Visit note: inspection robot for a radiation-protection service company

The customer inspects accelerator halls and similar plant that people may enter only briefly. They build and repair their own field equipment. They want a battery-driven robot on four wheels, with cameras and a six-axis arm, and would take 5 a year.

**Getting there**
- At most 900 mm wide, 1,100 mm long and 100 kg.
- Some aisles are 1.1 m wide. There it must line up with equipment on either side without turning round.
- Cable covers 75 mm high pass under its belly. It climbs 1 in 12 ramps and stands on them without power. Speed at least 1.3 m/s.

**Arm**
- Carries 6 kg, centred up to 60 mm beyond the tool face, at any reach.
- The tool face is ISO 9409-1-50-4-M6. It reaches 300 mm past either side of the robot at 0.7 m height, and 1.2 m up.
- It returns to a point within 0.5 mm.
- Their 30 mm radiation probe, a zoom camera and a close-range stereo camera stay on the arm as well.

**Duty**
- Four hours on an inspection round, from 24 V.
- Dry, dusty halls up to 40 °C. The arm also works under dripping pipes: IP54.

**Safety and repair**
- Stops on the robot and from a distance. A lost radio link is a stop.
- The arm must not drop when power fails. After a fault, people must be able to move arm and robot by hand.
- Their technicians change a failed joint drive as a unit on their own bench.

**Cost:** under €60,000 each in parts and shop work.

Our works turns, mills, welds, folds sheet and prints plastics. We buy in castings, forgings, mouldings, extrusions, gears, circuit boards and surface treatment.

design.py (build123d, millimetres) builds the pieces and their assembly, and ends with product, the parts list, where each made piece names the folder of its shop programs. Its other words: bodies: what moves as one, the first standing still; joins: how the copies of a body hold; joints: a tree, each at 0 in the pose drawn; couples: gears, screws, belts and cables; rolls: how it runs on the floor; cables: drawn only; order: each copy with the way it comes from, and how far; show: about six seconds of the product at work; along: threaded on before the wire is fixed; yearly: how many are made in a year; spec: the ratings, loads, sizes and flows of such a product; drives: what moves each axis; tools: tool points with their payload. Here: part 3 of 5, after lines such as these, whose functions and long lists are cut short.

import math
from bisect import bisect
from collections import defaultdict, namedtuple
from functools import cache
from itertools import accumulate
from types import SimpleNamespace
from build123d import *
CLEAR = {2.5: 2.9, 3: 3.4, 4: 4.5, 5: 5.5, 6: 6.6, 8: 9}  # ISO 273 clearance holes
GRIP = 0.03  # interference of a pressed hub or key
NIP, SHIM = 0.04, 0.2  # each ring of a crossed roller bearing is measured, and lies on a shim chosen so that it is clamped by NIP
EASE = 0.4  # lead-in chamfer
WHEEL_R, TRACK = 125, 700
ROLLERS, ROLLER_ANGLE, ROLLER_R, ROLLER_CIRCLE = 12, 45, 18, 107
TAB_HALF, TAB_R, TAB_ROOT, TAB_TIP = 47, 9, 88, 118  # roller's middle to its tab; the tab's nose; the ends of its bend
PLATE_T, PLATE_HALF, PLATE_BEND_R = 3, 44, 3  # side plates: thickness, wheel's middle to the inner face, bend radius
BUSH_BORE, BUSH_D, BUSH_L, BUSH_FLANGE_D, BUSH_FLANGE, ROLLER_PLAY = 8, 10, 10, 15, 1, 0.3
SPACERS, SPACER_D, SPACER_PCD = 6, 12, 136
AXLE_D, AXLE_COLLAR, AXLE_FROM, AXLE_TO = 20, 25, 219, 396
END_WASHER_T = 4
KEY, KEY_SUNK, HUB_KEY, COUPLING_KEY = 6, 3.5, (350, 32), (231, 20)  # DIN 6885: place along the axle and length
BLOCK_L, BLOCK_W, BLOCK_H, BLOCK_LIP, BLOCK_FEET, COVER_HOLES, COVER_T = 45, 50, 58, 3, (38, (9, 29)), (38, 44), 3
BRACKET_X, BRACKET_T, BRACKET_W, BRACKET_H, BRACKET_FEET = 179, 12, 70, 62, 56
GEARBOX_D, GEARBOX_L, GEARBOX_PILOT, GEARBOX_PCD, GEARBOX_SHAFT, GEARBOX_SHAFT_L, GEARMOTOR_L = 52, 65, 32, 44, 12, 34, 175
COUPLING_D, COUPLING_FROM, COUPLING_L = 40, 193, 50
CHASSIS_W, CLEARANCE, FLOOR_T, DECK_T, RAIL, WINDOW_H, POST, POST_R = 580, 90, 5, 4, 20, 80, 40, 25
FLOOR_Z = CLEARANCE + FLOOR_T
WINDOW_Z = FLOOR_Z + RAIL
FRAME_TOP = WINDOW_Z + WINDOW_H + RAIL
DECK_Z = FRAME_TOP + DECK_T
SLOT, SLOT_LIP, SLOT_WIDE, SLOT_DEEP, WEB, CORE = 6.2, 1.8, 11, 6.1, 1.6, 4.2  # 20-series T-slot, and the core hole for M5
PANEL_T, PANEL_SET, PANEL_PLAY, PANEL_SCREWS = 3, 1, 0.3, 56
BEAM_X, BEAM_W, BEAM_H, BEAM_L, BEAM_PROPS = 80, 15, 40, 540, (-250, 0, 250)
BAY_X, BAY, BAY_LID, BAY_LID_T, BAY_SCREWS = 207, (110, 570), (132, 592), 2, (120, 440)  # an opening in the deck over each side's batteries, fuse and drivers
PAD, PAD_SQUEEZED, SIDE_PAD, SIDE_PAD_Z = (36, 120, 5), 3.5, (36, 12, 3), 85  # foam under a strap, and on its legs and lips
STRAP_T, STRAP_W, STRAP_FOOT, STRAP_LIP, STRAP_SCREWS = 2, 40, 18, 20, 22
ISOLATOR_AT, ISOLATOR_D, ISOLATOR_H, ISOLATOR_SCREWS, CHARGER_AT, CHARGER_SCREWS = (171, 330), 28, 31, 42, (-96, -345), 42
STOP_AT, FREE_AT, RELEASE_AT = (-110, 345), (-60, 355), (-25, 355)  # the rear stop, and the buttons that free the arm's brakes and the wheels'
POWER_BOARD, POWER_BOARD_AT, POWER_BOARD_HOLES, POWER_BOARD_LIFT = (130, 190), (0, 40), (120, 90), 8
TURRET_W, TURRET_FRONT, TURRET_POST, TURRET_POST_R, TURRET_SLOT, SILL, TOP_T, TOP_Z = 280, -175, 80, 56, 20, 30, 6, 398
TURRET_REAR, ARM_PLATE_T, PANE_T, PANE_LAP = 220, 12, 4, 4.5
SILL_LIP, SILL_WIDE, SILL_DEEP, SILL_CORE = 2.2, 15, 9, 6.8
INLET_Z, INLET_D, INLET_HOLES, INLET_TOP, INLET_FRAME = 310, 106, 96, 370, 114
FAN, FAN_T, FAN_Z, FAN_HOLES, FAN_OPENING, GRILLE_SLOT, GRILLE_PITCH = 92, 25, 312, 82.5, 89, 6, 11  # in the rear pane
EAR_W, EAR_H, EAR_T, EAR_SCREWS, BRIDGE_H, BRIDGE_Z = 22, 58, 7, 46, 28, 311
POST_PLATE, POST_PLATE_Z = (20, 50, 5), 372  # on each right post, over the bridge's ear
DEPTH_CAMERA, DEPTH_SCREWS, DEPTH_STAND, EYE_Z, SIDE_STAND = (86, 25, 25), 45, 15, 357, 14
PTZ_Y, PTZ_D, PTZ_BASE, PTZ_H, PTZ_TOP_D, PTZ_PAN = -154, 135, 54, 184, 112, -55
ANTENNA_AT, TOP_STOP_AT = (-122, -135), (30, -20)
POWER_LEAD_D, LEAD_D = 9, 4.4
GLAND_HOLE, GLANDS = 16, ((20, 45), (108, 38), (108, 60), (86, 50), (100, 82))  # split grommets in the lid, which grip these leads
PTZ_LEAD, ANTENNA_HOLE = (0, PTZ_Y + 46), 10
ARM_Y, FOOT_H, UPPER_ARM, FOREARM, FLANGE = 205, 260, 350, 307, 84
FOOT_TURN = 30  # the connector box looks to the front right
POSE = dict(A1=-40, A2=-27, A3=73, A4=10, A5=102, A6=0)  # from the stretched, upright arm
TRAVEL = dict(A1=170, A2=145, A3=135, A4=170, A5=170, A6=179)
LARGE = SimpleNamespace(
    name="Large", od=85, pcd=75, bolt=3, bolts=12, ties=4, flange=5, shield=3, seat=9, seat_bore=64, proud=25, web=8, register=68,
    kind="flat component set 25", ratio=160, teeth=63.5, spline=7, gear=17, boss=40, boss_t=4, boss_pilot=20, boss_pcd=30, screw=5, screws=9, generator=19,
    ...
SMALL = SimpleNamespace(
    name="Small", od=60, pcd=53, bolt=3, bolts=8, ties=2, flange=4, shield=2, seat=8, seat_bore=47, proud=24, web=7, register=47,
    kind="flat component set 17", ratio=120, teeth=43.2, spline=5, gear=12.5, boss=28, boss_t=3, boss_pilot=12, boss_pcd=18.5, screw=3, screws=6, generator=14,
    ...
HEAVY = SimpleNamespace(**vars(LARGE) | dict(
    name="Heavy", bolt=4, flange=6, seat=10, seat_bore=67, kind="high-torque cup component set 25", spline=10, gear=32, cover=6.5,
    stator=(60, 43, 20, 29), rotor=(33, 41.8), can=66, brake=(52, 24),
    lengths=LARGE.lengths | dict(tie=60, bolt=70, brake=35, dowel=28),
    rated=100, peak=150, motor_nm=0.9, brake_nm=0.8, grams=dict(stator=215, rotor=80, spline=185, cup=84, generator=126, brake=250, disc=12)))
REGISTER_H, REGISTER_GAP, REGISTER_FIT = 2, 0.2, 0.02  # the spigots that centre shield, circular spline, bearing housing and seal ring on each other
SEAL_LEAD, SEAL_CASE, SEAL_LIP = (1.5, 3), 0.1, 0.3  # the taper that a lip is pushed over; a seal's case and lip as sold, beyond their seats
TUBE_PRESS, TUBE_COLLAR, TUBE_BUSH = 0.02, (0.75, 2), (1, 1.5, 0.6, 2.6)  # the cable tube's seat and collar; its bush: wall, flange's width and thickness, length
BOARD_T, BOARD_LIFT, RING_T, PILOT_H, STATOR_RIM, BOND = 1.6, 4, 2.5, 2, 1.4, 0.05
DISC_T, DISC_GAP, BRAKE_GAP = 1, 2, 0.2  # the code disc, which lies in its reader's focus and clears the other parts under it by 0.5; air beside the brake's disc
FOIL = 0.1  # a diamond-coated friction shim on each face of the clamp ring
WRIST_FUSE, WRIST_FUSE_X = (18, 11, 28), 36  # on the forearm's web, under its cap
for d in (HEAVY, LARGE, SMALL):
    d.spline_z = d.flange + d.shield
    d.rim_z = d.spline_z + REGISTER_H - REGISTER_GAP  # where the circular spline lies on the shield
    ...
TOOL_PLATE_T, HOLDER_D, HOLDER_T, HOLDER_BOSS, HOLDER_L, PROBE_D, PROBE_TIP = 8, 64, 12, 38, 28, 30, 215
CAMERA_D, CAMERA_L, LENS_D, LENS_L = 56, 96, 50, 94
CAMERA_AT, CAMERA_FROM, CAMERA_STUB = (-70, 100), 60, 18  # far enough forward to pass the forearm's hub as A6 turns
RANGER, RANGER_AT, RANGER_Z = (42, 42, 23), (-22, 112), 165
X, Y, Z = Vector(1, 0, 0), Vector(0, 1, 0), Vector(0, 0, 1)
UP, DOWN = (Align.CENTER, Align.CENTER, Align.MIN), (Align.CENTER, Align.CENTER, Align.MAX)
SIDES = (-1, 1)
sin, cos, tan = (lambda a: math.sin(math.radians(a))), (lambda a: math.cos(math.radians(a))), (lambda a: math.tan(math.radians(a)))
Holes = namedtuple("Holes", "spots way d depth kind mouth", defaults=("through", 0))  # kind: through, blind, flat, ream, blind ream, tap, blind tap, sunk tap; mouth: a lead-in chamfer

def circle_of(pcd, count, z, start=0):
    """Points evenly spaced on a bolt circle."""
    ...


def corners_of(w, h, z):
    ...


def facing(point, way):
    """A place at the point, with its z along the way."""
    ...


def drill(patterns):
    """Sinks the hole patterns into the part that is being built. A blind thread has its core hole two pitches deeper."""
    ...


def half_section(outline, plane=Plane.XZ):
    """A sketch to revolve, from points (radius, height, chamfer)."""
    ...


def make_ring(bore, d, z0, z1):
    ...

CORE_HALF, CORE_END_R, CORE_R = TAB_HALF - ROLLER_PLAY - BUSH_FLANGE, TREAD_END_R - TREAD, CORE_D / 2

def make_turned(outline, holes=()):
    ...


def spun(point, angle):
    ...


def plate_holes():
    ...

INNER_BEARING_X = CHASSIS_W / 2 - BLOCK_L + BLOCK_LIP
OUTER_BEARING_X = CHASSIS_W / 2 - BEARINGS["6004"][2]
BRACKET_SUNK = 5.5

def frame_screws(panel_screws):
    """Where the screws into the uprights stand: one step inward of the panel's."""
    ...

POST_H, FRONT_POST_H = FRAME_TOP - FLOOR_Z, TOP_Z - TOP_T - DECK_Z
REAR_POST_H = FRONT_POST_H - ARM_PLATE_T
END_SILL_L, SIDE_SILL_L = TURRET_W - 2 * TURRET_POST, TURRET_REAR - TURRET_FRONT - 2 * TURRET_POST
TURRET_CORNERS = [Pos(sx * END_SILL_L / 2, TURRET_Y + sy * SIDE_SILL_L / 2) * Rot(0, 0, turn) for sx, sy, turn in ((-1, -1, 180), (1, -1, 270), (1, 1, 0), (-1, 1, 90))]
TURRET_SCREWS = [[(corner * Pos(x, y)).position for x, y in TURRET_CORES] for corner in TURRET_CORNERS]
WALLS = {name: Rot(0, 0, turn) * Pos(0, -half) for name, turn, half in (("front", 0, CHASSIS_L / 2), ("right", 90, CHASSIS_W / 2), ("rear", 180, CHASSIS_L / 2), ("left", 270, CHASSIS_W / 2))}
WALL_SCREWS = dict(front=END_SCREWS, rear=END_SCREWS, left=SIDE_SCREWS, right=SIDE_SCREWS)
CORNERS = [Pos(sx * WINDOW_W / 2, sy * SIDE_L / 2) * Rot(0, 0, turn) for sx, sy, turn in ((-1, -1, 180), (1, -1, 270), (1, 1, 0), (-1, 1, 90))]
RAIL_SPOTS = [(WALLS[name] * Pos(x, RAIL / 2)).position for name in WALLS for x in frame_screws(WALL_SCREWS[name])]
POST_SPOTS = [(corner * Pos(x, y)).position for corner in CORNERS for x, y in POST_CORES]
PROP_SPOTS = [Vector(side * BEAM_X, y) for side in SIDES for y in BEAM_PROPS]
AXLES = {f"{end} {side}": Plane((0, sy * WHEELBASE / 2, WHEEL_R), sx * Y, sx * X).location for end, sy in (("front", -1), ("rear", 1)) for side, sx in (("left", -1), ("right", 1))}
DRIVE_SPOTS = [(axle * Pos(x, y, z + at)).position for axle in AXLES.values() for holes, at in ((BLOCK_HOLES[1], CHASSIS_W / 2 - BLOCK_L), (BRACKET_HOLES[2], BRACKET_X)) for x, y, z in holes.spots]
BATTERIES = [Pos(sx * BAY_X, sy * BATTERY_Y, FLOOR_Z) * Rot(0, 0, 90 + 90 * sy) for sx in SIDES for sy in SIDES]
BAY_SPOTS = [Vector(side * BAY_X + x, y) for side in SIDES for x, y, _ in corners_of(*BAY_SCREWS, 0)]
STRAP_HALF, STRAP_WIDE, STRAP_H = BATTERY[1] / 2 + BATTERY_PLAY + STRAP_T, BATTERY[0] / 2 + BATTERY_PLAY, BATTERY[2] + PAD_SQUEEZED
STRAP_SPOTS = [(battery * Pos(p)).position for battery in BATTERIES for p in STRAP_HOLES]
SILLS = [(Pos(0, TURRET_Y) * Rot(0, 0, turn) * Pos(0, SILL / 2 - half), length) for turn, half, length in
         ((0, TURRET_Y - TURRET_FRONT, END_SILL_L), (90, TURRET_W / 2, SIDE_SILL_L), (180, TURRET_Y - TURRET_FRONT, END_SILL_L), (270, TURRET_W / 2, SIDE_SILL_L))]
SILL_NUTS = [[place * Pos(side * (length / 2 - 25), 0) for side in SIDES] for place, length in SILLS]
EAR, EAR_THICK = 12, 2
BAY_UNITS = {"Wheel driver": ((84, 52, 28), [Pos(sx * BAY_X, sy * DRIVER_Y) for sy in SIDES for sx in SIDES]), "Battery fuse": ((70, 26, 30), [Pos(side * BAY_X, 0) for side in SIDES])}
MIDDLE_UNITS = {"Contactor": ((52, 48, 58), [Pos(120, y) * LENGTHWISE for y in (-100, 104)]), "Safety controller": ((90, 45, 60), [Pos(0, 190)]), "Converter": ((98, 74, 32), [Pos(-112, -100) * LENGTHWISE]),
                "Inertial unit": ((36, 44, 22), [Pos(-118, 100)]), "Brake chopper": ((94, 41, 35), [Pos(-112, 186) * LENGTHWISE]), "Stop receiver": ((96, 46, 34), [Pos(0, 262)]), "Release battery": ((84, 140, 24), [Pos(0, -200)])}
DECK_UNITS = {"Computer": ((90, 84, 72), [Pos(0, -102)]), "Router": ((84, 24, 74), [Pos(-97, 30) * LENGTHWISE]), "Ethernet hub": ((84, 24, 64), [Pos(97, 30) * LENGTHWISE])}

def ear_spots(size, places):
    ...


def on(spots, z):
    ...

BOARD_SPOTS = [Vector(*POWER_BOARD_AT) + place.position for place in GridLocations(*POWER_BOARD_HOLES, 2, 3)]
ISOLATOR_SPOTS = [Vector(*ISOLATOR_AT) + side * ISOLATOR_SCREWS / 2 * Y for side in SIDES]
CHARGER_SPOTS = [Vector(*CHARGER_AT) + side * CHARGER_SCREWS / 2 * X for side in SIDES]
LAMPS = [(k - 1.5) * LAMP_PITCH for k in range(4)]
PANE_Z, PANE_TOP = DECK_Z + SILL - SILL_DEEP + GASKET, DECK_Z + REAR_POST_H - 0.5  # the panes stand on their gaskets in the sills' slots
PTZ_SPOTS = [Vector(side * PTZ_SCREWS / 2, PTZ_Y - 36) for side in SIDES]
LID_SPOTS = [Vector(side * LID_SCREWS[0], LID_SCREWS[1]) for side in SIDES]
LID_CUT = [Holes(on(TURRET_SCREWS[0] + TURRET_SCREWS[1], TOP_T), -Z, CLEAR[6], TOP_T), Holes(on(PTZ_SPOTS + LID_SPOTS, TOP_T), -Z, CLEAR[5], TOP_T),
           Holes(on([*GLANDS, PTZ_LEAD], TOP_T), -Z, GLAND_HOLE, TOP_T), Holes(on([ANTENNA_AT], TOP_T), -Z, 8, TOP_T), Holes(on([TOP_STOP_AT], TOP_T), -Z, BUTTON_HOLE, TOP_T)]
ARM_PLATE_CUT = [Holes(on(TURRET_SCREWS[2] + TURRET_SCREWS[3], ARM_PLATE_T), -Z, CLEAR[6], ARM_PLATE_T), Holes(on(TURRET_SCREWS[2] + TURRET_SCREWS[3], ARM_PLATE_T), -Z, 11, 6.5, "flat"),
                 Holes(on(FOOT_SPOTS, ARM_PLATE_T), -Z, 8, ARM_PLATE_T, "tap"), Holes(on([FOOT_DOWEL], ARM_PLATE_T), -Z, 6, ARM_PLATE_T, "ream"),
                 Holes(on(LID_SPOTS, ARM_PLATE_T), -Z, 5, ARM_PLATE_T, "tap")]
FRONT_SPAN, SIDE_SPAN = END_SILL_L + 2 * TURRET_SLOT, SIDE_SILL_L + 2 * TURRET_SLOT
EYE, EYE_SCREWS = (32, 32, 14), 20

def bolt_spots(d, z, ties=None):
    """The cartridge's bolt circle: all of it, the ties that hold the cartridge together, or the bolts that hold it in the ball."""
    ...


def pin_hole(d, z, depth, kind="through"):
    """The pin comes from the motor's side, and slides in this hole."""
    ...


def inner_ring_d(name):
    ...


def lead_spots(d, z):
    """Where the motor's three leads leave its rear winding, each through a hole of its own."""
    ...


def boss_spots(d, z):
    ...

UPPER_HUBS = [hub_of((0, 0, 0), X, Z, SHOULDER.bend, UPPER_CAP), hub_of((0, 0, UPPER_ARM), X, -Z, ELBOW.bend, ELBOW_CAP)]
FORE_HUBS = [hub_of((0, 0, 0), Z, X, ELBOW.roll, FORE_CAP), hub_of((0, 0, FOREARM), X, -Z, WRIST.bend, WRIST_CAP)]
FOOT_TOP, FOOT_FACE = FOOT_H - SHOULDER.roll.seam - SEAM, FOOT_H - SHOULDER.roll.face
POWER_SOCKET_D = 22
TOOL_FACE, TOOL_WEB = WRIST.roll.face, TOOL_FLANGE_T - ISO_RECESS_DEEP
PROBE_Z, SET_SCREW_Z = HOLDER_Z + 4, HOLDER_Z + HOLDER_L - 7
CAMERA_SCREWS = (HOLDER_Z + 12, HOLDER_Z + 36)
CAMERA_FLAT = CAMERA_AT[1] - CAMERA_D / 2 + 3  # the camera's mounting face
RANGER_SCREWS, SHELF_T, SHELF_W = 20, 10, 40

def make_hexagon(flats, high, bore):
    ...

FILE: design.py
ISOLATOR_THREADS = [Holes([(0, side * ISOLATOR_SCREWS / 2, 0) for side in SIDES], -Z, 4, 9, "tap")]
ISOLATOR_W, ISOLATOR_DEEP = 34, 32


@cache
def make_isolator():
    with BuildPart() as switch:
        Box(ISOLATOR_W, 54, ISOLATOR_DEEP, align=DOWN)
        fillet(switch.edges().filter_by(Axis.Z), 6)
        Cylinder(ISOLATOR_D / 2, DECK_T + ISOLATOR_H / 2, align=UP)
        with BuildSketch():
            SlotOverall(ISOLATOR_D, 10)
        extrude(amount=DECK_T + ISOLATOR_H)
        drill(ISOLATOR_THREADS)
    return switch.part


@cache
def make_charging_socket():
    with BuildPart() as socket:
        with BuildSketch():
            RectangleRounded(CHARGER_SCREWS + 14, 34, 5)
        extrude(amount=5)
        Cylinder(7.5, 12, align=DOWN)
        drill([Holes([(side * CHARGER_SCREWS / 2, 0, 5) for side in SIDES], -Z, CLEAR[4], 5), Holes([(side * CHARGER_SCREWS / 2, 0, 5) for side in SIDES], -Z, 8.4, 3, "flat"),
               Holes([(side * 7, 0, 5) for side in SIDES], -Z, 8, 1, "flat")])
    return socket.part


FAN_HUB, GUARD_T = 34, 0.8


@cache
def make_fan_frame():
    with BuildPart() as frame:
        with BuildSketch():
            RectangleRounded(FAN, FAN, 6)
            Circle(FAN_OPENING / 2, mode=Mode.SUBTRACT)
            with GridLocations(FAN_HOLES, FAN_HOLES, 2, 2):
                Circle(CLEAR[4] / 2, mode=Mode.SUBTRACT)
        extrude(amount=FAN_T)
        Cylinder(FAN_HUB / 2, 3, align=UP)
        with PolarLocations(0, 2, 20, 180):
            Box(FAN_OPENING + 2, 4, 3, align=UP)
    return frame.part


@cache
def make_fan_guard():
    with BuildPart() as guard:
        with BuildSketch():
            RectangleRounded(FAN, FAN, 6)
            for k in range(4):
                Circle(FAN_OPENING / 2 - k * (GRILLE_SLOT + 1.5), mode=Mode.SUBTRACT)
                Circle(FAN_OPENING / 2 - k * (GRILLE_SLOT + 1.5) - GRILLE_SLOT)
            with PolarLocations(0, 2, 45, 180):
                Rectangle(FAN, 2)
            with GridLocations(FAN_HOLES, FAN_HOLES, 2, 2):
                Circle(CLEAR[4] / 2, mode=Mode.SUBTRACT)
        extrude(amount=GUARD_T)
    return guard.part


@cache
def make_fan_rotor():
    with BuildPart() as rotor:
        with Locations((0, 0, 3.1)):
            Cylinder(FAN_HUB / 2, FAN_T - 5, align=UP)
        with Locations(*[Pos(0, 0, 13) * Rot(0, 0, 360 * k / 7) * Pos(28, 0) * Rot(40, 0, 0) for k in range(7)]):
            Box(28, 20, 1.2)
    return rotor.part


DEPTH_THREADS = [Holes([(side * DEPTH_SCREWS / 2, 0, 0) for side in SIDES], Z, 3, 5.5, "tap")]
EYE_THREADS = [Holes([(side * EYE_SCREWS / 2, 0, 0) for side in SIDES], Z, 3, 6.5, "tap")]


@cache
def make_depth_camera():
    wide, high, deep = DEPTH_CAMERA
    with BuildPart() as camera:
        with BuildSketch():
            SlotOverall(wide, high)
        extrude(amount=deep)
        fillet(camera.edges().group_by(Axis.Z)[0], 4)
        with BuildSketch(Plane.XY.offset(deep)):
            SlotOverall(wide - 7, high - 7)
        extrude(amount=-1.5, mode=Mode.SUBTRACT)
        drill(DEPTH_THREADS)
    return camera.part


@cache
def make_depth_camera_glass():
    wide, high, deep = DEPTH_CAMERA
    with BuildPart() as glass:
        with BuildSketch(Plane.XY.offset(deep - 1.5)):
            SlotOverall(wide - 7, high - 7)
        extrude(amount=1.5)
        for x, d in ((-32, 7), (-11, 13), (17, 8), (32, 7)):
            drill([Holes([(x, 0, deep)], -Z, d, 0.6, "flat")])
    return glass.part


@cache
def make_front_camera():
    with BuildPart() as camera:
        Box(*EYE, align=UP)
        fillet(camera.edges().filter_by(Axis.Z), 5)
        revolve(half_section([(0, EYE[2]), (15, EYE[2]), (15, EYE[2] + 9, 1), (12, EYE[2] + 9), (6, EYE[2] + 6), (0, EYE[2] + 7)]), axis=Axis.Z)
        drill(EYE_THREADS)
    return camera.part


SIDE_CAMERA_L = 36


@cache
def make_side_camera():
    return make_turned([(0, 0), (14, 0, 1), (14, 9, 1), (10, 9), (10, SIDE_CAMERA_L - 12), (11.5, SIDE_CAMERA_L - 12), (11.5, SIDE_CAMERA_L, 1.5), (8, SIDE_CAMERA_L), (6, SIDE_CAMERA_L - 2), (0, SIDE_CAMERA_L - 1)], EYE_THREADS)


def make_right_camera():
    return make_side_camera()


def make_left_camera():
    return make_side_camera()


PTZ_THREADS = [Holes([(p.X, p.Y - PTZ_Y, 0) for p in PTZ_SPOTS], Z, 5, 9, "tap")]
PTZ_WINDOW = (64, 70, 108)  # width of the lens block, its lower edge above the base, and its height
PTZ_EYE_Z, PTZ_BEZEL, PTZ_PINHOLE = PTZ_H - 52, (46, 54, 50, 61), (20, 170)  # the lens; its bezel's two diameters and two ends; a small hole in the head, by angle and height


@cache
def make_zoom_camera_base():
    return make_turned([(0, 0), (PTZ_D / 2 - 2, 0, 1), (PTZ_D / 2, PTZ_BASE, 0.5), (20, PTZ_BASE), (20, PTZ_BASE - 10), (0, PTZ_BASE - 10)], PTZ_THREADS)


@cache
def zoom_camera_skin():
    """The head looks along -y; its crown falls toward the lens."""
    with BuildPart() as head:
        revolve(half_section([(0, PTZ_BASE - 9.9), (19.9, PTZ_BASE - 9.9), (19.9, PTZ_BASE + 0.6), (PTZ_D / 2, PTZ_BASE + 0.6), (PTZ_TOP_D / 2, PTZ_H + 5), (0, PTZ_H + 5)], Plane.YZ), axis=Axis.Z)
        with Locations(Pos(0, 45, PTZ_H - 330) * Rot(0, 90, 0)):
            Cylinder(330, 2 * PTZ_D, rotation=(0, 0, 0), mode=Mode.INTERSECT)
        fillet(head.faces().sort_by(Axis.Z)[-1].edges(), 5)
    return head.part


def lens_room():
    with BuildPart() as room:
        with BuildSketch(Plane.XZ.offset(36)):
            with Locations((0, PTZ_WINDOW[1])):
                RectangleRounded(PTZ_WINDOW[0], PTZ_WINDOW[2] + 20, 10, align=(Align.CENTER, Align.MIN))
        extrude(amount=PTZ_D)
    return room.part


@cache
def make_zoom_camera_head():
    with BuildPart() as head:
        add(zoom_camera_skin())
        add(lens_room(), mode=Mode.SUBTRACT)
        drill([Holes([(*spun((PTZ_D / 2, 0), PTZ_PINHOLE[0]), PTZ_PINHOLE[1])], -Vector(spun((1, 0), PTZ_PINHOLE[0])), 3, 13, "flat")])
    return head.part


@cache
def make_zoom_camera_lens():
    with BuildPart() as block:
        add(zoom_camera_skin())
        add(lens_room(), mode=Mode.INTERSECT)
        revolve(half_section([(0, 46), (16, 47), (23, 56), (26, 56), (26, PTZ_D), (0, PTZ_D)], Plane((0, 0, PTZ_EYE_Z), X, Z).rotated((0, 0, 180))), axis=Axis((0, 0, PTZ_EYE_Z), Y), mode=Mode.SUBTRACT)
        with Locations(facing((0, 0, PTZ_EYE_Z), -Y)):
            add(make_ring(*PTZ_BEZEL))
    return block.part


@cache
def make_antenna():
    return make_turned([(0, 6), (7, 5.5), (11, 3.5), (13, 0), (4, 0), (4, -TOP_T - 6), (0, -TOP_T - 6)])


@cache
def make_antenna_nut():
    return make_hexagon(11, 3, 8)


@cache
def make_grommet(hole, bore, plate):
    r = hole / 2
    return make_turned([(bore / 2, 2), (r + 2, 2, 1), (r + 2, 0), (r, 0), (r, -plate), (r + 0.7, -plate), (r - 0.5, -plate - 2.5), (bore / 2, -plate - 2.5)])


def make_power_grommet():
    return make_grommet(GLAND_HOLE, POWER_LEAD_D, TOP_T)


def make_lead_grommet():
    return make_grommet(GLAND_HOLE, LEAD_D, TOP_T)


def make_deck_grommet():
    return make_grommet(ANTENNA_HOLE, 6, DECK_T)


STOP_L, PUSH_L = 42, 30


@cache
def make_stop_button():
    return make_turned([(0, 32), (14, 31), (20, 27), (20, 21), (11, 17), (11, 9), (15, 9, 1), (15, 0), (11, 0), (11, -STOP_L), (0, -STOP_L)])


@cache
def make_stop_button_nut():
    return make_hexagon(27, 6, 22)


def make_panel_part(thread, head, high, deep, mouth):
    return make_turned([(0, high - 5 * bool(mouth)), *([(mouth / 2, high - 5), (mouth / 2, high)] if mouth else []), (head / 2, high, 1), (head / 2, 0), (thread / 2, 0), (thread / 2, -deep), (0, -deep)])


@cache
def make_push_button():
    return make_panel_part(22, 25, 3, PUSH_L, 0)


@cache
def make_push_button_nut():
    return make_hexagon(25, 3, 22)


@cache
def make_guarded_button():
    return make_panel_part(22, 28, 10, PUSH_L, 19)


def make_guarded_button_nut():
    return make_push_button_nut()


BUS_THREAD, BUS_MOUTH, BUS_PLUG_END = 12, (7, 12), 45  # IEC 61076-2-101, M12: the socket's floor and rim, and the plug's end, from the plate


@cache
def make_bus_socket():
    return make_panel_part(16, 19, BUS_MOUTH[1], 12, BUS_THREAD)


@cache
def make_bus_plug():
    r, (floor, rim) = BUS_THREAD / 2, BUS_MOUTH
    return make_turned([(0, floor), (r, floor, 0.5), (r, rim + 1), (7.5, rim + 1, 0.5), (7.5, rim + 11, 0.5), (6.5, rim + 11), (6.5, BUS_PLUG_END - 10), (4, BUS_PLUG_END), (0, BUS_PLUG_END)])


@cache
def make_bus_socket_nut():
    return make_hexagon(19, 3, 16)


@cache
def make_pilot_lamp():
    return make_panel_part(8, 10, 4, 14, 0)


@cache
def make_pilot_lamp_nut():
    return make_hexagon(10, 2, 8)


@cache
def make_power_socket():
    with BuildPart() as socket:
        revolve(half_section([(0, 4), (9, 4), (9, 16), (14, 16, 1), (14, 0), (POWER_SOCKET_D / 2, 0), (POWER_SOCKET_D / 2, -14), (0, -14)]), axis=Axis.Z)
    return socket.part


@cache
def make_power_socket_nut():
    return make_hexagon(26, 3, POWER_SOCKET_D)


PLUG_OUT, PLUG_UP, PLUG_BOOT = 34, 32, 14

@cache
def make_power_plug():
    """An angled plug; its cable leaves along y."""
    with BuildPart() as plug:
        revolve(half_section([(0, 5), (9, 5), (9, 16), (13, 16), (13, PLUG_OUT + 13, 3), (0, PLUG_OUT + 13)]), axis=Axis.Z)
        with Locations(facing((0, 0, PLUG_OUT), Y)):
            add(make_turned([(0, 0), (9, 0), (9, 24), (11, 24), (11, PLUG_UP), (0, PLUG_UP)]))
    return plug.part


# Parts of a drive cartridge, in its coordinates

@cache
def make_blind_plug(name):
    """Shuts the last output flange's bore."""
    d = DRIVES[name]
    r, top = d.tube[0] / 2 + 0.6, d.face_z + PILOT_H
    return make_turned([(0, top + 1), (r + 2, top + 1, 0.5), (r + 2, top), (r, top), (r, top - SOCKET_DEEP, 0.5), (0, top - SOCKET_DEEP)])


SOCKET_DEEP, SOCKET_FLOOR, PLUG_SHORT = 10, 2, 0.5  # the socket's shank, the floor of its mouth, and the air under the plug's nose


def mouth_of(d):
    """The levels of the joint socket's rim and floor."""
    return d.face_z + PILOT_H + d.plug[1], d.face_z + PILOT_H + SOCKET_FLOOR


@cache
def make_joint_socket(name):
    """Sits in the output flange's bore, on the end of the board's pigtail; its mouth is threaded for the plug's locking ring."""
    d = DRIVES[name]
    (rim, floor), head, mouth, shank, top = mouth_of(d), d.plug[0] / 2, d.lock[0] / 2, d.tube[0] / 2 + 0.5 + GRIP, d.face_z + PILOT_H
    return make_turned([(0, floor), (mouth, floor), (mouth, rim), (head, rim, EASE), (head, top), (shank, top), (shank, top - SOCKET_DEEP, 0.5), (0, top - SOCKET_DEEP)])


def outlet_of(d):
    """Where a link's cable leaves its plug, over the heads of the link's screws."""
    return d.plug[0] / 2 + 3, 0, d.face_z + PILOT_H + d.plug[1] + d.plug[2] - d.harness / 2 - 1.5


@cache
def make_joint_plug(name):
    """An angled plug, whose locking ring draws the contacts together and keeps them so as the arm moves."""
    d = DRIVES[name]
    (rim, floor), head, nose, (reach, _, z) = mouth_of(d), d.plug[0] / 2, d.lock[0] / 2, outlet_of(d)
    with BuildPart() as plug:  # ring and keyed body are one solid
        revolve(half_section([(0, floor + PLUG_SHORT), (nose, floor + PLUG_SHORT, EASE), (nose, rim), (head, rim), (head, rim + d.plug[2], EASE), (0, rim + d.plug[2])]), axis=Axis.Z)
        with Locations(facing((0, 0, z), X)):
            Cylinder(d.harness / 2 + 0.8, reach, align=UP)
    return plug.part


@cache
def make_wrist_fuse():
    with BuildPart() as holder:
        Box(*WRIST_FUSE, align=UP)
        fillet(holder.edges().filter_by(Axis.Z), 2)
        chamfer(holder.edges().group_by(Axis.Z)[-1], 1)
    return holder.part


@cache
def make_tube_bush(name):
    d = DRIVES[name]
    (wall, wide, thick, length), bore, back = TUBE_BUSH, d.tube[0] / 2, d.board_z - BOARD_T
    r = bore + wall + GRIP
    return make_turned([(bore, back - thick), (bore + wall + wide, back - thick), (bore + wall + wide, back), (r, back), (r, back + length, 0.2), (bore, back + length, 0.3)])


@cache
def make_inner_shim(name):
    d = DRIVES[name]
    return make_ring(d.cross[0] + 0.1, d.head - 2 * SEAL_LEAD[0], d.cover_z - NIP, d.cover_z - NIP + SHIM)


@cache
def make_outer_shim(name):
    d = DRIVES[name]
    return make_ring(d.cross[1] - 6, d.cross[1] - 0.1, d.cross_z + NIP - SHIM, d.cross_z + NIP)


@cache
def make_friction_shim(name):
    d = DRIVES[name]
    with BuildPart() as foil:
        add(make_ring(d.boss_pilot + 0.2, d.clamp_d, d.boss_z, d.boss_z + FOIL))
        drill([Holes(boss_spots(d, d.boss_z), Z, CLEAR[d.screw], FOIL)])
    return foil.part


@cache
def make_stator(name):
    d = DRIVES[name]
    (outside, bore, stack, length), top = d.stator, d.stack_z + d.stator[2]
    over, rim = (length - stack) / 2, outside / 2 - STATOR_RIM - 0.2
    return make_turned([(bore / 2 + 0.5, top + over, 1), (rim, top + over, 1), (rim, top), (outside / 2, top), (outside / 2, d.stack_z), (rim, d.stack_z), (rim, d.stack_z - over, 1), (bore / 2 + 0.5, d.stack_z - over, 1),
                        (bore / 2 + 0.5, d.stack_z), (bore / 2, d.stack_z), (bore / 2, top), (bore / 2 + 0.5, top)])


@cache
def make_rotor(name):
    d = DRIVES[name]
    return make_ring(*d.rotor, d.stack_z, d.stack_z + d.stator[2])


@cache
def make_circular_spline(name):
    d = DRIVES[name]
    bore, spigot, od, top = 0.501 * d.teeth, (d.register - REGISTER_FIT) / 2, d.od / 2 - 0.1, d.nose_z + REGISTER_H - REGISTER_GAP
    return make_turned([(bore, top), (spigot, top, 0.3), (spigot, d.nose_z), (od, d.nose_z, EASE), (od, d.rim_z, EASE), (spigot, d.rim_z), (spigot, d.spline_z, 0.3), (bore, d.spline_z)],
                       [Holes(bolt_spots(d, d.nose_z), -Z, CLEAR[d.bolt], d.nose_z - d.rim_z), pin_hole(d, d.rim_z, d.nose_z - d.rim_z)])


@cache
def make_flexspline(name):
    d = DRIVES[name]
    r, wall, top = 0.4965 * d.teeth, 0.012 * d.teeth, d.boss_z
    return make_turned([(d.boss_pilot / 2, top), (d.boss / 2, top), (d.boss / 2, top - 0.5), (r, top - 0.5, 1.5), (r, d.spline_z + 0.3), (r - wall, d.spline_z + 0.3), (r - wall, top - 0.5 - wall, 1.1), (d.boss / 2, top - 0.5 - wall),
                        (d.boss / 2, top - d.boss_t), (d.boss_pilot / 2, top - d.boss_t)], [Holes(boss_spots(d, top), -Z, CLEAR[d.screw], d.boss_t)])


@cache
def make_wave_generator(name):
    d = DRIVES[name]
    r, low, top, hub = 0.481 * d.teeth, d.spline_z, d.nose_z, d.generator / 2 + 2
    return make_turned([(d.generator / 2, top), (0.39 * d.teeth, top), (0.39 * d.teeth, top - 1), (0.44 * d.teeth, top - 1), (0.44 * d.teeth, top), (r, top), (r, low + 0.6), (hub, low + 0.6), (hub, low), (d.generator / 2, low)])


@cache
def make_output_bearing_inner_ring(name):
    d = DRIVES[name]
    return make_ring(d.cross[0], (d.cross[0] + d.cross[1]) / 2 - 0.3, d.cross_z, d.cover_z)


@cache
def make_output_bearing_outer_ring(name):
    d = DRIVES[name]
    return make_ring((d.cross[0] + d.cross[1]) / 2 + 0.3, d.cross[1], d.cross_z, d.cover_z)


def make_lip_seal(size, top):
    """As sold: the case is pressed in, and the lip is stretched over its shaft."""
    shaft, outside, wide = size
    case, lip, heel = outside / 2 + SEAL_CASE, shaft / 2 - SEAL_LIP, min(shaft / 2 + 1.5, outside / 2 - 1)
    return make_turned([(case, top), (case, top - wide), (heel, top - wide), (lip, top - 1), (lip, top - 0.5), (heel, top)])


@cache
def make_output_seal(name):
    return make_lip_seal(DRIVES[name].seal, DRIVES[name].seal_z)


@cache
def make_input_seal(name):
    return make_lip_seal(DRIVES[name].input_seal, DRIVES[name].spline_z - REGISTER_GAP)


@cache
def make_tube_seal(name):
    return make_lip_seal(DRIVES[name].tube_seal, DRIVES[name].nose_z)


BRAKE_DISC = (1.5, 3)  # its two faces, behind the motor housing


@cache
def make_brake_body(name):
    d = DRIVES[name]
    r, way, disc = d.brake[0] / 2, d.brake_bore / 2 + 3.3, d.brake_pcd / 2 - 4.5
    front, rear = d.back_z - BRAKE_DISC[0] + BRAKE_GAP, d.back_z - BRAKE_DISC[1] - BRAKE_GAP
    with BuildPart() as brake:
        revolve(half_section([(way, d.back_z), (r, d.back_z), (r, d.brake_z, EASE), (way, d.brake_z), (way, rear), (disc, rear), (disc, front), (way, front)]), axis=Axis.Z)
        drill([Holes(circle_of(d.brake_pcd, 3, d.back_z), -Z, CLEAR[2.5], d.brake[1]), Holes(lead_spots(d, d.back_z), -Z, d.lead + 0.5, d.brake[1])])
    return brake.part


@cache
def make_brake_disc(name):  # the disc floats on the splines of its hub; the two are one solid
    d = DRIVES[name]
    bore, nose, hub, disc = d.brake_bore / 2, inner_ring_d(d.rear) / 2 - 0.2, d.brake_bore / 2 + 3, d.brake_pcd / 2 - 5
    front, rear = (d.back_z - z for z in BRAKE_DISC)
    return make_turned([(bore, d.back_z, 0.3), (nose, d.back_z), (nose, d.back_z - 0.5), (hub, d.back_z - 0.5), (hub, front), (disc, front), (disc, rear), (hub, rear), (hub, d.back_z - 7), (bore, d.back_z - 7)])


@cache
def make_motor_encoder_ring(name):
    """A reflective code disc on a hub: it has no field to disturb the output's ring magnet."""
    d = DRIVES[name]
    bore, low = d.ring_bore / 2, d.shaft_z
    return make_turned([(bore, low), (d.disc / 2, low), (d.disc / 2, low + DISC_T), (bore + 1.5, low + DISC_T), (bore + 1.5, low + RING_T), (bore, low + RING_T)])


@cache
def make_output_encoder_ring(name):
    d = DRIVES[name]
    return make_ring(d.tube[0], d.tube[0] + 6, d.tube_z, d.tube_z + RING_T)


DRIVES = {d.name: d for d in (HEAVY, LARGE, SMALL)}

# Devices at the wrist


@cache
def make_probe():
    r, tip = PROBE_D / 2, PROBE_TIP
    with BuildPart() as probe:
        revolve(half_section([(0, PROBE_Z), (r, PROBE_Z, 0.5), (r, tip - 44), (r + 2, tip - 42), (r + 2, tip - 28), (r - 1, tip - 22), (r - 4, tip - 10), (6, tip), (3, tip), (3, tip - 4), (0, tip - 4)]), axis=Axis.Z)
        with BuildSketch(Plane((r * sin(50), r * cos(50), tip - 66), Z, (sin(50), cos(50), 0))):
            RectangleRounded(36, 11, 3)
        extrude(amount=-3, mode=Mode.SUBTRACT)
    return probe.part


CAMERA_THREADS = [Holes([(0, CAMERA_FLAT - CAMERA_AT[1], z) for z in CAMERA_SCREWS], Y, 4, 8, "tap")]
CAMERA_TO = CAMERA_FROM + CAMERA_L


@cache
def make_wrist_camera():
    with BuildPart() as camera:
        revolve(half_section([(0, CAMERA_FROM), (CAMERA_D / 2, CAMERA_FROM, 3), (CAMERA_D / 2, CAMERA_TO, 1), (0, CAMERA_TO)]), axis=Axis.Z)
        split(bisect_by=Plane.XZ.offset(CAMERA_AT[1] - CAMERA_FLAT), keep=Keep.BOTTOM)
        with Locations((18, 10, CAMERA_FROM)):
            Cylinder(3.5, CAMERA_STUB, align=DOWN)
        drill(CAMERA_THREADS)
    return camera.part


@cache
def make_wrist_camera_lens():
    r, end = LENS_D / 2, CAMERA_TO + LENS_L
    with BuildPart() as lens:
        revolve(half_section([(0, CAMERA_TO), (r, CAMERA_TO), (r, CAMERA_TO + 12), (r - 2, CAMERA_TO + 12), (r - 2, CAMERA_TO + 26), (r - 0.5, CAMERA_TO + 26), (r - 0.5, end - 20), (r + 1, end - 20), (r + 1, end, 1),
                              (r - 2, end), (r - 4, end - 4), (0, end - 2)]), axis=Axis.Z)
        with Locations(facing((1 - r, 0, CAMERA_TO + 34), -X)):  # the knob that locks the zoom ring
            add(make_turned([(0, -1), (3, -1), (3, 4), (6, 4, 1), (6, 12, 1), (0, 12)]))
    return lens.part


USB_AT, USB_SHELL, USB_GRIP, USB_BOOT = (-RANGER[0] / 2, 15, 11), (8.4, 2.6, 6.5), (12, 7, 26), 14  # USB type C, in the range camera's side
USB_PLANE = Plane(USB_AT, Z, -X)
RANGER_THREADS = [Holes([(side * RANGER_SCREWS / 2, 0, 0) for side in SIDES], Z, 3, 5.5, "tap")]


@cache
def make_range_camera():
    with BuildPart() as camera:
        with BuildSketch():
            RectangleRounded(*RANGER[:2], 8)
        extrude(amount=RANGER[2])
        with BuildSketch(Plane.XY.offset(RANGER[2])):
            RectangleRounded(RANGER[0] - 4, RANGER[1] - 4, 6)
        extrude(amount=-1.5, mode=Mode.SUBTRACT)
        with BuildSketch(USB_PLANE):
            SlotOverall(*USB_SHELL[:2])
        extrude(amount=-USB_SHELL[2] - 0.5, mode=Mode.SUBTRACT)
        drill([*RANGER_THREADS, Holes([(0, RANGER[1] / 2, 8)], -Y, 6, 5, "flat")])  # the last is its tripod socket, without the thread
    return camera.part


@cache
def make_range_camera_plug():
    with BuildPart() as plug:
        with BuildSketch(USB_PLANE):
            RectangleRounded(*USB_GRIP[:2], 2)
        extrude(amount=USB_GRIP[2])
        with BuildSketch(USB_PLANE):
            SlotOverall(USB_SHELL[0] + GRIP, USB_SHELL[1] + GRIP)
        extrude(amount=-USB_SHELL[2])
        with Locations(USB_PLANE.offset(USB_GRIP[2])):
            Cone(3.3, 2.6, USB_BOOT, align=UP)
    return plug.part


@cache
def make_range_camera_glass():
    with BuildPart() as glass:
        with BuildSketch(Plane.XY.offset(RANGER[2] - 1.5)):
            RectangleRounded(RANGER[0] - 4, RANGER[1] - 4, 6)
        extrude(amount=1.5)
        drill([Holes([(side * 9, 0, RANGER[2]) for side in SIDES], -Z, 8, 0.6, "flat")])
    return glass.part


# ---------------------------------------------------------------- where each copy stands, and how it goes in

places, bodies = defaultdict(list), defaultdict(list, chassis=[])
joins, joints, couples, drives, order = [], [], [], [], []


def way_of(place, local=Z):
    return (place * Pos(local)).position - place.position


def listed(vector):
    return [round(v, 5) + 0.0 for v in vector]


def put(piece, place, body):
    """Sets a copy of the piece, and gives its name."""
    places[piece].append(place)
    bodies[body].append(f"{piece}-{len(places[piece])}")
    return bodies[body][-1]


def step(steps, copies, way=None, travel=60, **more):
    steps.append({"put": list(copies), **({"from": listed(way), "travel": travel} if way else {}), **more})


def fit(steps, piece, spots, way=None, travel=60, body="chassis"):
    """Copies of one piece that go in together; one place gives one name."""
    copies = [put(piece, place, body) for place in (spots if isinstance(spots, list) else [spots])]
    step(steps, copies, way, travel)
    return copies if isinstance(spots, list) else copies[0]


def screw(steps, kind, d, length, spots, body="chassis"):
    """Screws whose heads bear at the places; those that point the same way make one step. All go in with medium threadlocker, but those at acrylic."""
    ways = defaultdict(list)
    for place in spots:
        ways[tuple(listed(way_of(place)))].append(place)
    return [copy for way, alike in ways.items() for copy in fit(steps, f"{kind} screw M{d}x{length}", alike, Vector(way), length + 5, body)]


def group(steps, name, inner, way, travel, **more):
    steps.append({"group": name, "steps": inner})
    step(steps, ["@" + name], way, travel, **more)


def heads(frame, spots, way):
    return [frame * facing(p, way) for p in spots]


def hinge(name, on, moves, place, local=Z, **more):
    joints.append({"name": name, "type": "hinge", "on": on, "moves": moves, "at": listed(place.position), "axis": listed(way_of(place, local)), **more})


def bearing(steps, size, place, way, turns, stands):
    """A ball bearing; gives its inner ring, which is the pressed one."""
    rings = put(f"Bearing {size} inner ring", place, turns), put(f"Bearing {size} outer ring", place, stands)
    step(steps, rings, way, 130)
    return rings[0]


def panel_part(steps, piece, place, through, body="chassis"):
    """A part that goes in from the front of a panel, with its nut behind."""
    copy = fit(steps, piece, place, way_of(place), 60, body)
    fit(steps, piece.replace("Front l", "L") + " nut", place * Pos(0, 0, -through) * Rot(180, 0, 0), -way_of(place), 50, body)
    return copy


WORLD, FLIP = Location(), Rot(180, 0, 0)
tyres = {}


def wheel_drive(name, axle):
    """Bearing block, axle, coupling and gearmotor, built aside and set on the floor plate."""
    out, body, steps, shaft, motor = way_of(axle), name + " wheel", [], [], []
    block_at, bracket_at = axle * Pos(0, 0, CHASSIS_W / 2 - BLOCK_L), axle * Pos(0, 0, BRACKET_X)
    fit(steps, "Bearing block", block_at)
    spindle = fit(shaft, "Wheel axle", axle, body=body)
    for x, way in ((INNER_BEARING_X, -out), (OUTER_BEARING_X, out)):
        joins.append([bearing(shaft, "6004", axle * Pos(0, 0, x), way, body, "chassis"), spindle, "press"])
    group(steps, name + " axle", shaft, out, 100)
    fit(steps, "Bearing cover", block_at * Pos(0, 0, BLOCK_L), out, 115)
    screw(steps, "Button", 4, 10, heads(block_at, corners_of(*COVER_HOLES, BLOCK_L + COVER_T), Z))
    fit(steps, "Hub ring", axle * Pos(0, 0, TRACK / 2), out, 115, body)
    for z, length in (HUB_KEY, COUPLING_KEY):
        key = fit(steps, f"Key {KEY}x{KEY}x{length}", axle * Plane((AXLE_D / 2 - KEY_SUNK, 0, z), Z, X).location, way_of(axle, X), 25, body)
        joins.append([key, spindle, "press"])
    coupling = fit(steps, "Coupling", axle * Pos(0, 0, COUPLING_FROM), -out, 40, body)
    fit(motor, "Motor bracket", bracket_at)
    case, output = put("Gearmotor case", bracket_at, "chassis"), put("Gearmotor shaft", bracket_at, body)
    step(motor, [case, output], -out, 45)
    screw(motor, "Cap", 5, 16, heads(bracket_at, circle_of(GEARBOX_PCD, 4, BRACKET_T - BRACKET_SUNK, 45), Z))
    group(steps, name + " motor", motor, -out, 30)
    group(order, name + " drive", steps, Z, 80)
    joins.extend([[coupling, spindle, "clamp"], [coupling, output, "clamp"]])
    hinge(body, "chassis", body, axle * Pos(0, 0, TRACK / 2), Z * round(out.X))
    drives.append({"joint": body, "by": [case, output], "rated": 11, "peak": 30, "speed": 690, "brake": True})


def wheel(name, axle):
    hand = "Right" if name in ("front right", "rear left") else "Left"
    at, out, body, steps = axle * Pos(0, 0, TRACK / 2), way_of(axle), name + " wheel", []
    fit(steps, hand + " wheel plate", at * FLIP * Pos(0, 0, PLATE_HALF), body=body)
    fit(steps, "Wheel hub", at, out, 40, body)
    fit(steps, "Wheel spacer", heads(at, circle_of(SPACER_PCD, SPACERS, 0), Z), out, 40, body)
    screw(steps, "Button", 5, 12, heads(at * FLIP * Pos(0, 0, PLATE_HALF), plate_holes()[0].spots, Z), body)
    fit(steps, hand + " wheel plate", at * Pos(0, 0, PLATE_HALF), out, 40, body)
    screw(steps, "Button", 5, 12, heads(at * Pos(0, 0, PLATE_HALF), plate_holes()[0].spots, Z), body)
    tyres[body] = []
    for k in range(ROLLERS):
        spoke = at * Rot(0, 0, 360 * k / ROLLERS) * Pos(ROLLER_CIRCLE, 0)
        centre, roller, inner = spoke * Rot(-ROLLER_ANGLE if hand == "Right" else ROLLER_ANGLE, 0, 0), f"{name} roller {k + 1}", []
        core, tread = fit(inner, "Roller core", centre, body=roller), fit(inner, "Roller tread", centre, way_of(centre), 100, roller)
        joins.append([tread, core, "overmould"])  # the tread is moulded on the core
        for end in (centre, centre * FLIP):
            joins.append([fit(inner, "Roller bush", end * Pos(0, 0, CORE_HALF + BUSH_FLANGE), way_of(end), 15, roller), core, "press"])
        fit(inner, "Roller axle", centre, way_of(centre), 100, body)
        group(steps, roller, inner, way_of(spoke, X), 50)
        screw(steps, "Button", 5, 12, [end * Pos(0, 0, TAB_HALF + PLATE_T) for end in (centre, centre * FLIP)], body)
        hinge(roller, body, roller, centre)
        tyres[body].append(tread)
    group(order, body, steps, out, 120)
    fit(order, "End washer", at * Pos(0, 0, PLATE_HALF + PLATE_T), out, 20, body)
    screw(order, "Button", 8, 20, [at * Pos(0, 0, PLATE_HALF + PLATE_T + END_WASHER_T)], body)


def units(steps, table, z):
    for name, (size, spots) in table.items():
        fit(steps, name, [Pos(0, 0, z) * place for place in spots], Z, 130)
        screw(steps, "Button", 4, 6, heads(WORLD, on(ear_spots(size, spots), z + EAR_THICK), Z))


def rail(name, z):
    return WALLS[name] * Plane((0, RAIL / 2, z + RAIL / 2), -Z, X).location


def standing(y, z):
    """A flat piece set upright in a wall: its face looks out, and its back lies at y."""
    return Plane((0, y, z), X, -Y).location


# Chassis
fit(order, "Floor plate", Pos(0, 0, CLEARANCE))
fit(order, "Corner post", [corner * Pos(0, 0, FLOOR_Z + POST_H / 2) for corner in CORNERS], Z)
fit(order, "End rail", [rail(name, FLOOR_Z) for name in ("front", "rear")], Z, 130)
fit(order, "Lower side rail", [rail(name, FLOOR_Z) for name in ("left", "right")], Z, 130)
fit(order, "Upright", [WALLS[name] * Pos(x, RAIL / 2, WINDOW_Z + WINDOW_H / 2) * Rot(0, 0, 0 if s >= 0 else 180) for name in WALLS for s, x in zip(WALL_SCREWS[name], frame_screws(WALL_SCREWS[name]))]
    + [Pos(p + (FLOOR_Z + WINDOW_H / 2) * Z) * Rot(0, 0, 90) for p in PROP_SPOTS], Z, 130)
screw(order, "Button", 5, 35, heads(WORLD, on(RAIL_SPOTS, CLEARANCE), -Z))
screw(order, "Button", 5, 16, heads(WORLD, on(POST_SPOTS + PROP_SPOTS, CLEARANCE), -Z))
for name, axle in AXLES.items():
    wheel_drive(name, axle)
screw(order, "Button", 5, 16, heads(WORLD, on(DRIVE_SPOTS, CLEARANCE), -Z))
units(order, MIDDLE_UNITS, FLOOR_Z)
fit(order, "Board standoff", heads(WORLD, on(BOARD_SPOTS, FLOOR_Z), Z), Z)
fit(order, "Power board", Pos(*POWER_BOARD_AT, FLOOR_Z + POWER_BOARD_LIFT), Z, 130)
screw(order, "Cap", 3, 6, heads(WORLD, on(BOARD_SPOTS, FLOOR_Z + POWER_BOARD_LIFT + BOARD_T), Z))
for name, piece in (("front", "Front panel"), ("rear", "Rear panel"), ("left", "Side panel"), ("right", "Side panel")):
    place, steps = WALLS[name] * standing(PANEL_SET + PANEL_T, WINDOW_Z + WINDOW_H / 2), []
    if name == "front":
        fit(steps, piece, place)
        for x in LAMPS:
            panel_part(steps, "Front lamp", place * Pos(x, 0, PANEL_T), PANEL_T)
        group(order, "front panel", steps, way_of(place), 40)
    else:
        fit(order, piece, place, Z, 110)
    screw(order, "Button", 4, 12, heads(place, [(x, end * PANEL_SCREWS / 2, PANEL_T) for x in WALL_SCREWS[name] for end in SIDES], Z))
fit(order, "End rail", [rail(name, FRAME_TOP - RAIL) for name in ("front", "rear")], Z)
fit(order, "Upper side rail", [rail(name, FRAME_TOP - RAIL) for name in ("left", "right")], Z)

# Deck, with the turret's posts and sills
deck = []
fit(deck, "Deck plate", Pos(0, 0, FRAME_TOP))
fit(deck, "Deck grommet", Pos(*ANTENNA_AT, FRAME_TOP) * FLIP, -Z, 20)
for k, ((place, length), nuts) in enumerate(zip(SILLS, SILL_NUTS)):
    steps = []
    fit(steps, "End sill" if length == END_SILL_L else "Side sill", place * Plane((0, 0, DECK_Z + SILL / 2), -Z, X).location)
    for side, nut in zip(SIDES, nuts):
        fit(steps, "Slot nut", nut * Pos(0, 0, DECK_Z + SILL_LIP) * FLIP, side * way_of(place, X), 35)
    group(deck, f"sill {k + 1}", steps, Z, 40)
    screw(deck, "Button", 5, 10, [nut * Pos(0, 0, FRAME_TOP) * FLIP for nut in nuts])
fit(deck, "Front turret post", [corner * Pos(0, 0, DECK_Z + FRONT_POST_H / 2) for corner in TURRET_CORNERS[:2]], Z)
fit(deck, "Rear turret post", [corner * Pos(0, 0, DECK_Z + REAR_POST_H / 2) for corner in TURRET_CORNERS[2:]], Z)
fit(deck, "Deck beam", [Plane((side * BEAM_X, 0, FRAME_TOP - BEAM_H / 2), -X, Y).location for side in SIDES], -Z)
screw(deck, "Cap", 6, 60, heads(WORLD, on([p for corner in TURRET_SCREWS for p in corner if abs(p.X) < BEAM_X + 1], FRAME_TOP - BEAM_H), -Z))
screw(deck, "Cap", 6, 20, heads(WORLD, on([p for corner in TURRET_SCREWS for p in corner if abs(p.X) > BEAM_X + 1], FRAME_TOP), -Z))
fit(deck, "Isolator", Pos(*ISOLATOR_AT, FRAME_TOP), -Z)
screw(deck, "Button", 4, 10, heads(WORLD, on(ISOLATOR_SPOTS, DECK_Z), Z))
fit(deck, "Charging socket", Pos(*CHARGER_AT, DECK_Z), Z)
screw(deck, "Button", 4, 6, heads(WORLD, on(CHARGER_SPOTS, DECK_Z + 2), Z))
for piece, spot in (("Stop button", STOP_AT), ("Guarded button", FREE_AT), ("Push button", RELEASE_AT)):
    panel_part(deck, piece, Pos(*spot, DECK_Z), DECK_T)
group(order, "deck", deck, Z, 80)
screw(order, "Button", 5, 35, heads(WORLD, on(RAIL_SPOTS, DECK_Z), Z))
screw(order, "Button", 5, 16, heads(WORLD, on(POST_SPOTS, DECK_Z), Z))
screw(order, "Cap", 5, 55, heads(WORLD, on(PROP_SPOTS, DECK_Z), Z))
units(order, DECK_UNITS, DECK_Z)

# Panes and camera bridges
PANES = [place * standing(PANE_T / 2, PANE_Z) for place, _ in SILLS]
BRIDGES = [place * standing(-SILL / 2, BRIDGE_Z) for place, _ in SILLS]


def glazed(name, k):
    """A pane with a gasket on each of its three edges that go into slots."""
    steps, middle, length = [], PANES[k] * Pos(0, 0, PANE_T / 2), SILLS[k][1]
    pane = fit(steps, name, PANES[k])
    edges = [("Post gasket", middle * Pos(side * (length / 2 + PANE_LAP), (PANE_TOP - PANE_Z) / 2) * Rot(0, 0, 90 * side)) for side in SIDES]
    for piece, place in (*edges, ("End sill gasket" if length == END_SILL_L else "Side sill gasket", middle)):
        joins.append([fit(steps, piece, place, -way_of(place, Y), 15), pane, "glue"])
    return steps


for name, k, z, holes, length, layers in (("Inlet pane", 0, INLET_Z, INLET_HOLES, 12, {PANE_T: ["Inlet frame"]}),
                                          ("Fan pane", 2, FAN_Z, FAN_HOLES, 35, {FAN_T: ["Fan frame", "Fan rotor"], FAN_T + GUARD_T: ["Fan guard"]})):
    at, inward, steps = PANES[k] * Pos(0, z - PANE_Z), -way_of(PANES[k]), glazed(name, k)
    for deep, parts in layers.items():
        step(steps, [put(part, at * Pos(0, 0, -deep), "chassis") for part in parts], inward)
    screw(steps, "Button", 4, length, heads(at, corners_of(holes, holes, PANE_T), Z))
    fit(steps, "Pane nut", heads(at, corners_of(holes, holes, -max(layers)), -Z), inward, 20)
    group(order, name.lower(), steps, Z, 180)
for k, side in ((1, "right"), (3, "left")):
    group(order, side + " pane", glazed("Side pane", k), Z, 180)
for k, span, side in ((0, FRONT_SPAN, "Front"), (1, SIDE_SPAN, "Right"), (3, SIDE_SPAN, "Left")):
    at, out, steps = BRIDGES[k], way_of(BRIDGES[k]), []
    for end in SIDES:
        fit(order, "Slot nut", [at * Pos(x * span / 2, end * EAR_SCREWS / 2, -SLOT_LIP) * Rot(0, 0, 90) for x in SIDES], Z, 130)
    if k:
        fit(steps, "Left bridge" if side == "Left" else "Side bridge", at)
        fit(steps, side + " camera", at * Pos(0, 0, SIDE_STAND), out)
        screw(steps, "Cap", 3, 10, heads(at, on(EYE_THREADS[0].spots, SIDE_STAND - 6), -Z))
    else:
        fit(steps, "Front bridge", at)
        step(steps, [put(part, at * Pos(0, 0, DEPTH_STAND), "chassis") for part in ("Depth camera", "Depth camera glass")], out)
        screw(steps, "Cap", 3, 10, heads(at, on(DEPTH_THREADS[0].spots, DEPTH_STAND - 6), -Z))
        fit(steps, "Front camera", at * Pos(0, EYE_Z - BRIDGE_Z, 5), out)
        screw(steps, "Cap", 3, 10, heads(at * Pos(0, EYE_Z - BRIDGE_Z), EYE_THREADS[0].spots, -Z))
    group(order, side.lower() + " bridge", steps, out, 40)
    screw(order, "Button", 5, 12, heads(at, corners_of(span, EAR_SCREWS, EAR_T), Z))
POST_PLATES = [BRIDGES[1] * Pos(end * SIDE_SPAN / 2, POST_PLATE_Z - BRIDGE_Z) for end in SIDES]
fit(order, "Slot nut", [place * Pos(0, 0, -SLOT_LIP) * Rot(0, 0, 90) for place in POST_PLATES], Z, 40)
fit(order, "Post plate", POST_PLATES, X, 20)
screw(order, "Cap", 5, 10, [place * Pos(0, 0, POST_PLATE[2]) for place in POST_PLATES])

# The turret's top
fit(order, "Arm plate", Pos(0, 0, DECK_Z + REAR_POST_H), Z)
screw(order, "Cap", 6, 20, heads(WORLD, on(ARM_PLATE_CUT[0].spots, TOP_Z - TOP_T - ARM_PLATE_CUT[1].depth), Z))
fit(order, "Top plate", Pos(0, 0, TOP_Z - TOP_T), Z, 40)
PTZ_AT, steps = Pos(0, PTZ_Y, TOP_Z), []
fit(steps, "Turret lid", Pos(0, 0, TOP_Z - TOP_T))
zoom = [put("Zoom camera base", PTZ_AT, "chassis"), *[put("Zoom camera " + part, PTZ_AT * Rot(0, 0, PTZ_PAN), "camera head") for part in ("head", "lens")]]
step(steps, zoom, Z)
screw(steps, "Button", 5, 12, heads(WORLD, on(PTZ_SPOTS, TOP_Z - TOP_T), -Z))
panel_part(steps, "Antenna", Pos(*ANTENNA_AT, TOP_Z), TOP_T)
panel_part(steps, "Stop button", Pos(*TOP_STOP_AT, TOP_Z), TOP_T)
fit(steps, "Power grommet", Pos(*GLANDS[0], TOP_Z), Z, 20)
fit(steps, "Lead grommet", heads(WORLD, on(GLANDS[1:], TOP_Z), Z), Z, 20)
group(order, "turret lid", steps, Z, 40)
screw(order, "Button", 6, 20, heads(WORLD, on(LID_CUT[0].spots, TOP_Z), Z))
screw(order, "Button", 5, 16, heads(WORLD, on(LID_SPOTS, TOP_Z), Z))
hinge("camera pan", "chassis", "camera head", PTZ_AT, range=[-170 - PTZ_PAN, 170 - PTZ_PAN])
drives.append({"joint": "camera pan", "by": zoom[:2], "rated": 0.3, "peak": 0.5, "speed": 100})
for name, axle in AXLES.items():
    wheel(name, axle)

# The two bays are filled from above, with all else in place
units(order, BAY_UNITS, FLOOR_Z)
fit(order, "Battery", BATTERIES, Z, 130)

for k, place in enumerate(BATTERIES):
    steps = []
    strap = fit(steps, "Battery strap", place)
    joins.append([fit(steps, "Battery pad", place * Pos(0, 0, STRAP_H), -Z, 110), strap, "glue"])
    sides = [place * Rot(0, 0, 90 * j) * standing(-half, SIDE_PAD_Z) for j, half in enumerate(2 * [STRAP_HALF - STRAP_T, STRAP_WIDE])]
    joins.extend([pad, strap, "glue"] for pad in fit(steps, "Battery side pad", sides, -Z, 110))
    order += [{"group": f"strap {k + 1}", "steps": steps}, {"put": [f"@strap {k + 1}"], "path": [[0, 0, 105], listed(-30 * way_of(place, Y)), [0, 0, 30]]}]  # past the side camera
screw(order, "Button", 4, 6, heads(WORLD, on(STRAP_SPOTS, FLOOR_Z + STRAP_T), Z))
fit(order, "Bay lid", [Pos(side * BAY_X, 0, DECK_Z) for side in SIDES], Z, 20)
screw(order, "Button", 4, 6, heads(WORLD, on(BAY_SPOTS, DECK_Z + BAY_LID_T), Z))

FOOT_AT = Pos(0, ARM_Y, TOP_Z) * Rot(0, 0, FOOT_TURN)
SHOULDER_AT = FOOT_AT * Pos(0, 0, FOOT_H) * Rot(0, 0, POSE["A1"])
UPPER_AT = SHOULDER_AT * Rot(POSE["A2"], 0, 0)
ELBOW_AT = UPPER_AT * Pos(0, 0, UPPER_ARM) * Rot(POSE["A3"], 0, 0)
FORE_AT = ELBOW_AT * Rot(0, 0, POSE["A4"])
WRIST_AT = FORE_AT * Pos(0, 0, FOREARM) * Rot(POSE["A5"], 0, 0)
TOOL_AT = WRIST_AT * Rot(0, 0, POSE["A6"])
ARM_JOINTS = dict(A1=("chassis", "shoulder", SHOULDER_AT, Z), A2=("shoulder", "upper arm", UPPER_AT, X), A3=("upper arm", "elbow", ELBOW_AT, X),
                  A4=("elbow", "forearm", FORE_AT, Z), A5=("forearm", "wrist", WRIST_AT, X), A6=("wrist", "tool", TOOL_AT, Z))
# The ranges are the controller's. It also keeps the arm off the turret, and the wrist package off the forearm when A5 is bent past 80 degrees.
for axis, (parent, child, place, local) in ARM_JOINTS.items():
    hinge(axis, parent, child, place, local, range=[-TRAVEL[axis] - POSE[axis], TRAVEL[axis] - POSE[axis]])
# Each link's face on an output flange, with z pointing away from the ball
FACES = dict(A1=FOOT_AT * Pos(0, 0, FOOT_FACE) * FLIP, A6=TOOL_AT * Pos(0, 0, TOOL_FACE),
             **{axis: at * hub.frame.offset(hub.face).location for axis, at, hub in zip(("A2", "A3", "A4", "A5"), (UPPER_AT, UPPER_AT, FORE_AT, FORE_AT), UPPER_HUBS + FORE_HUBS)})
SEATS = {}
# The large drive's pieces that the heavy one shares, each with the level that it goes by
SHARED = {**dict.fromkeys(("output flange", "clamp ring", "friction shim", "joint socket", "joint plug", "output bearing inner ring", "output bearing outer ring", "inner shim", "outer shim"), "face_z"),
          "output seal": "seal_z", "input seal": "spline_z", "tube seal": "nose_z", "motor encoder ring": "shaft_z", "tube bush": "board_z", "output encoder ring": "tube_z"}


def sized(d, piece, place):
    if d is HEAVY and piece in SHARED:
        return "Large " + piece, place * Pos(0, 0, getattr(HEAVY, SHARED[piece]) - getattr(LARGE, SHARED[piece]))
    return f"{d.name} {piece}", place
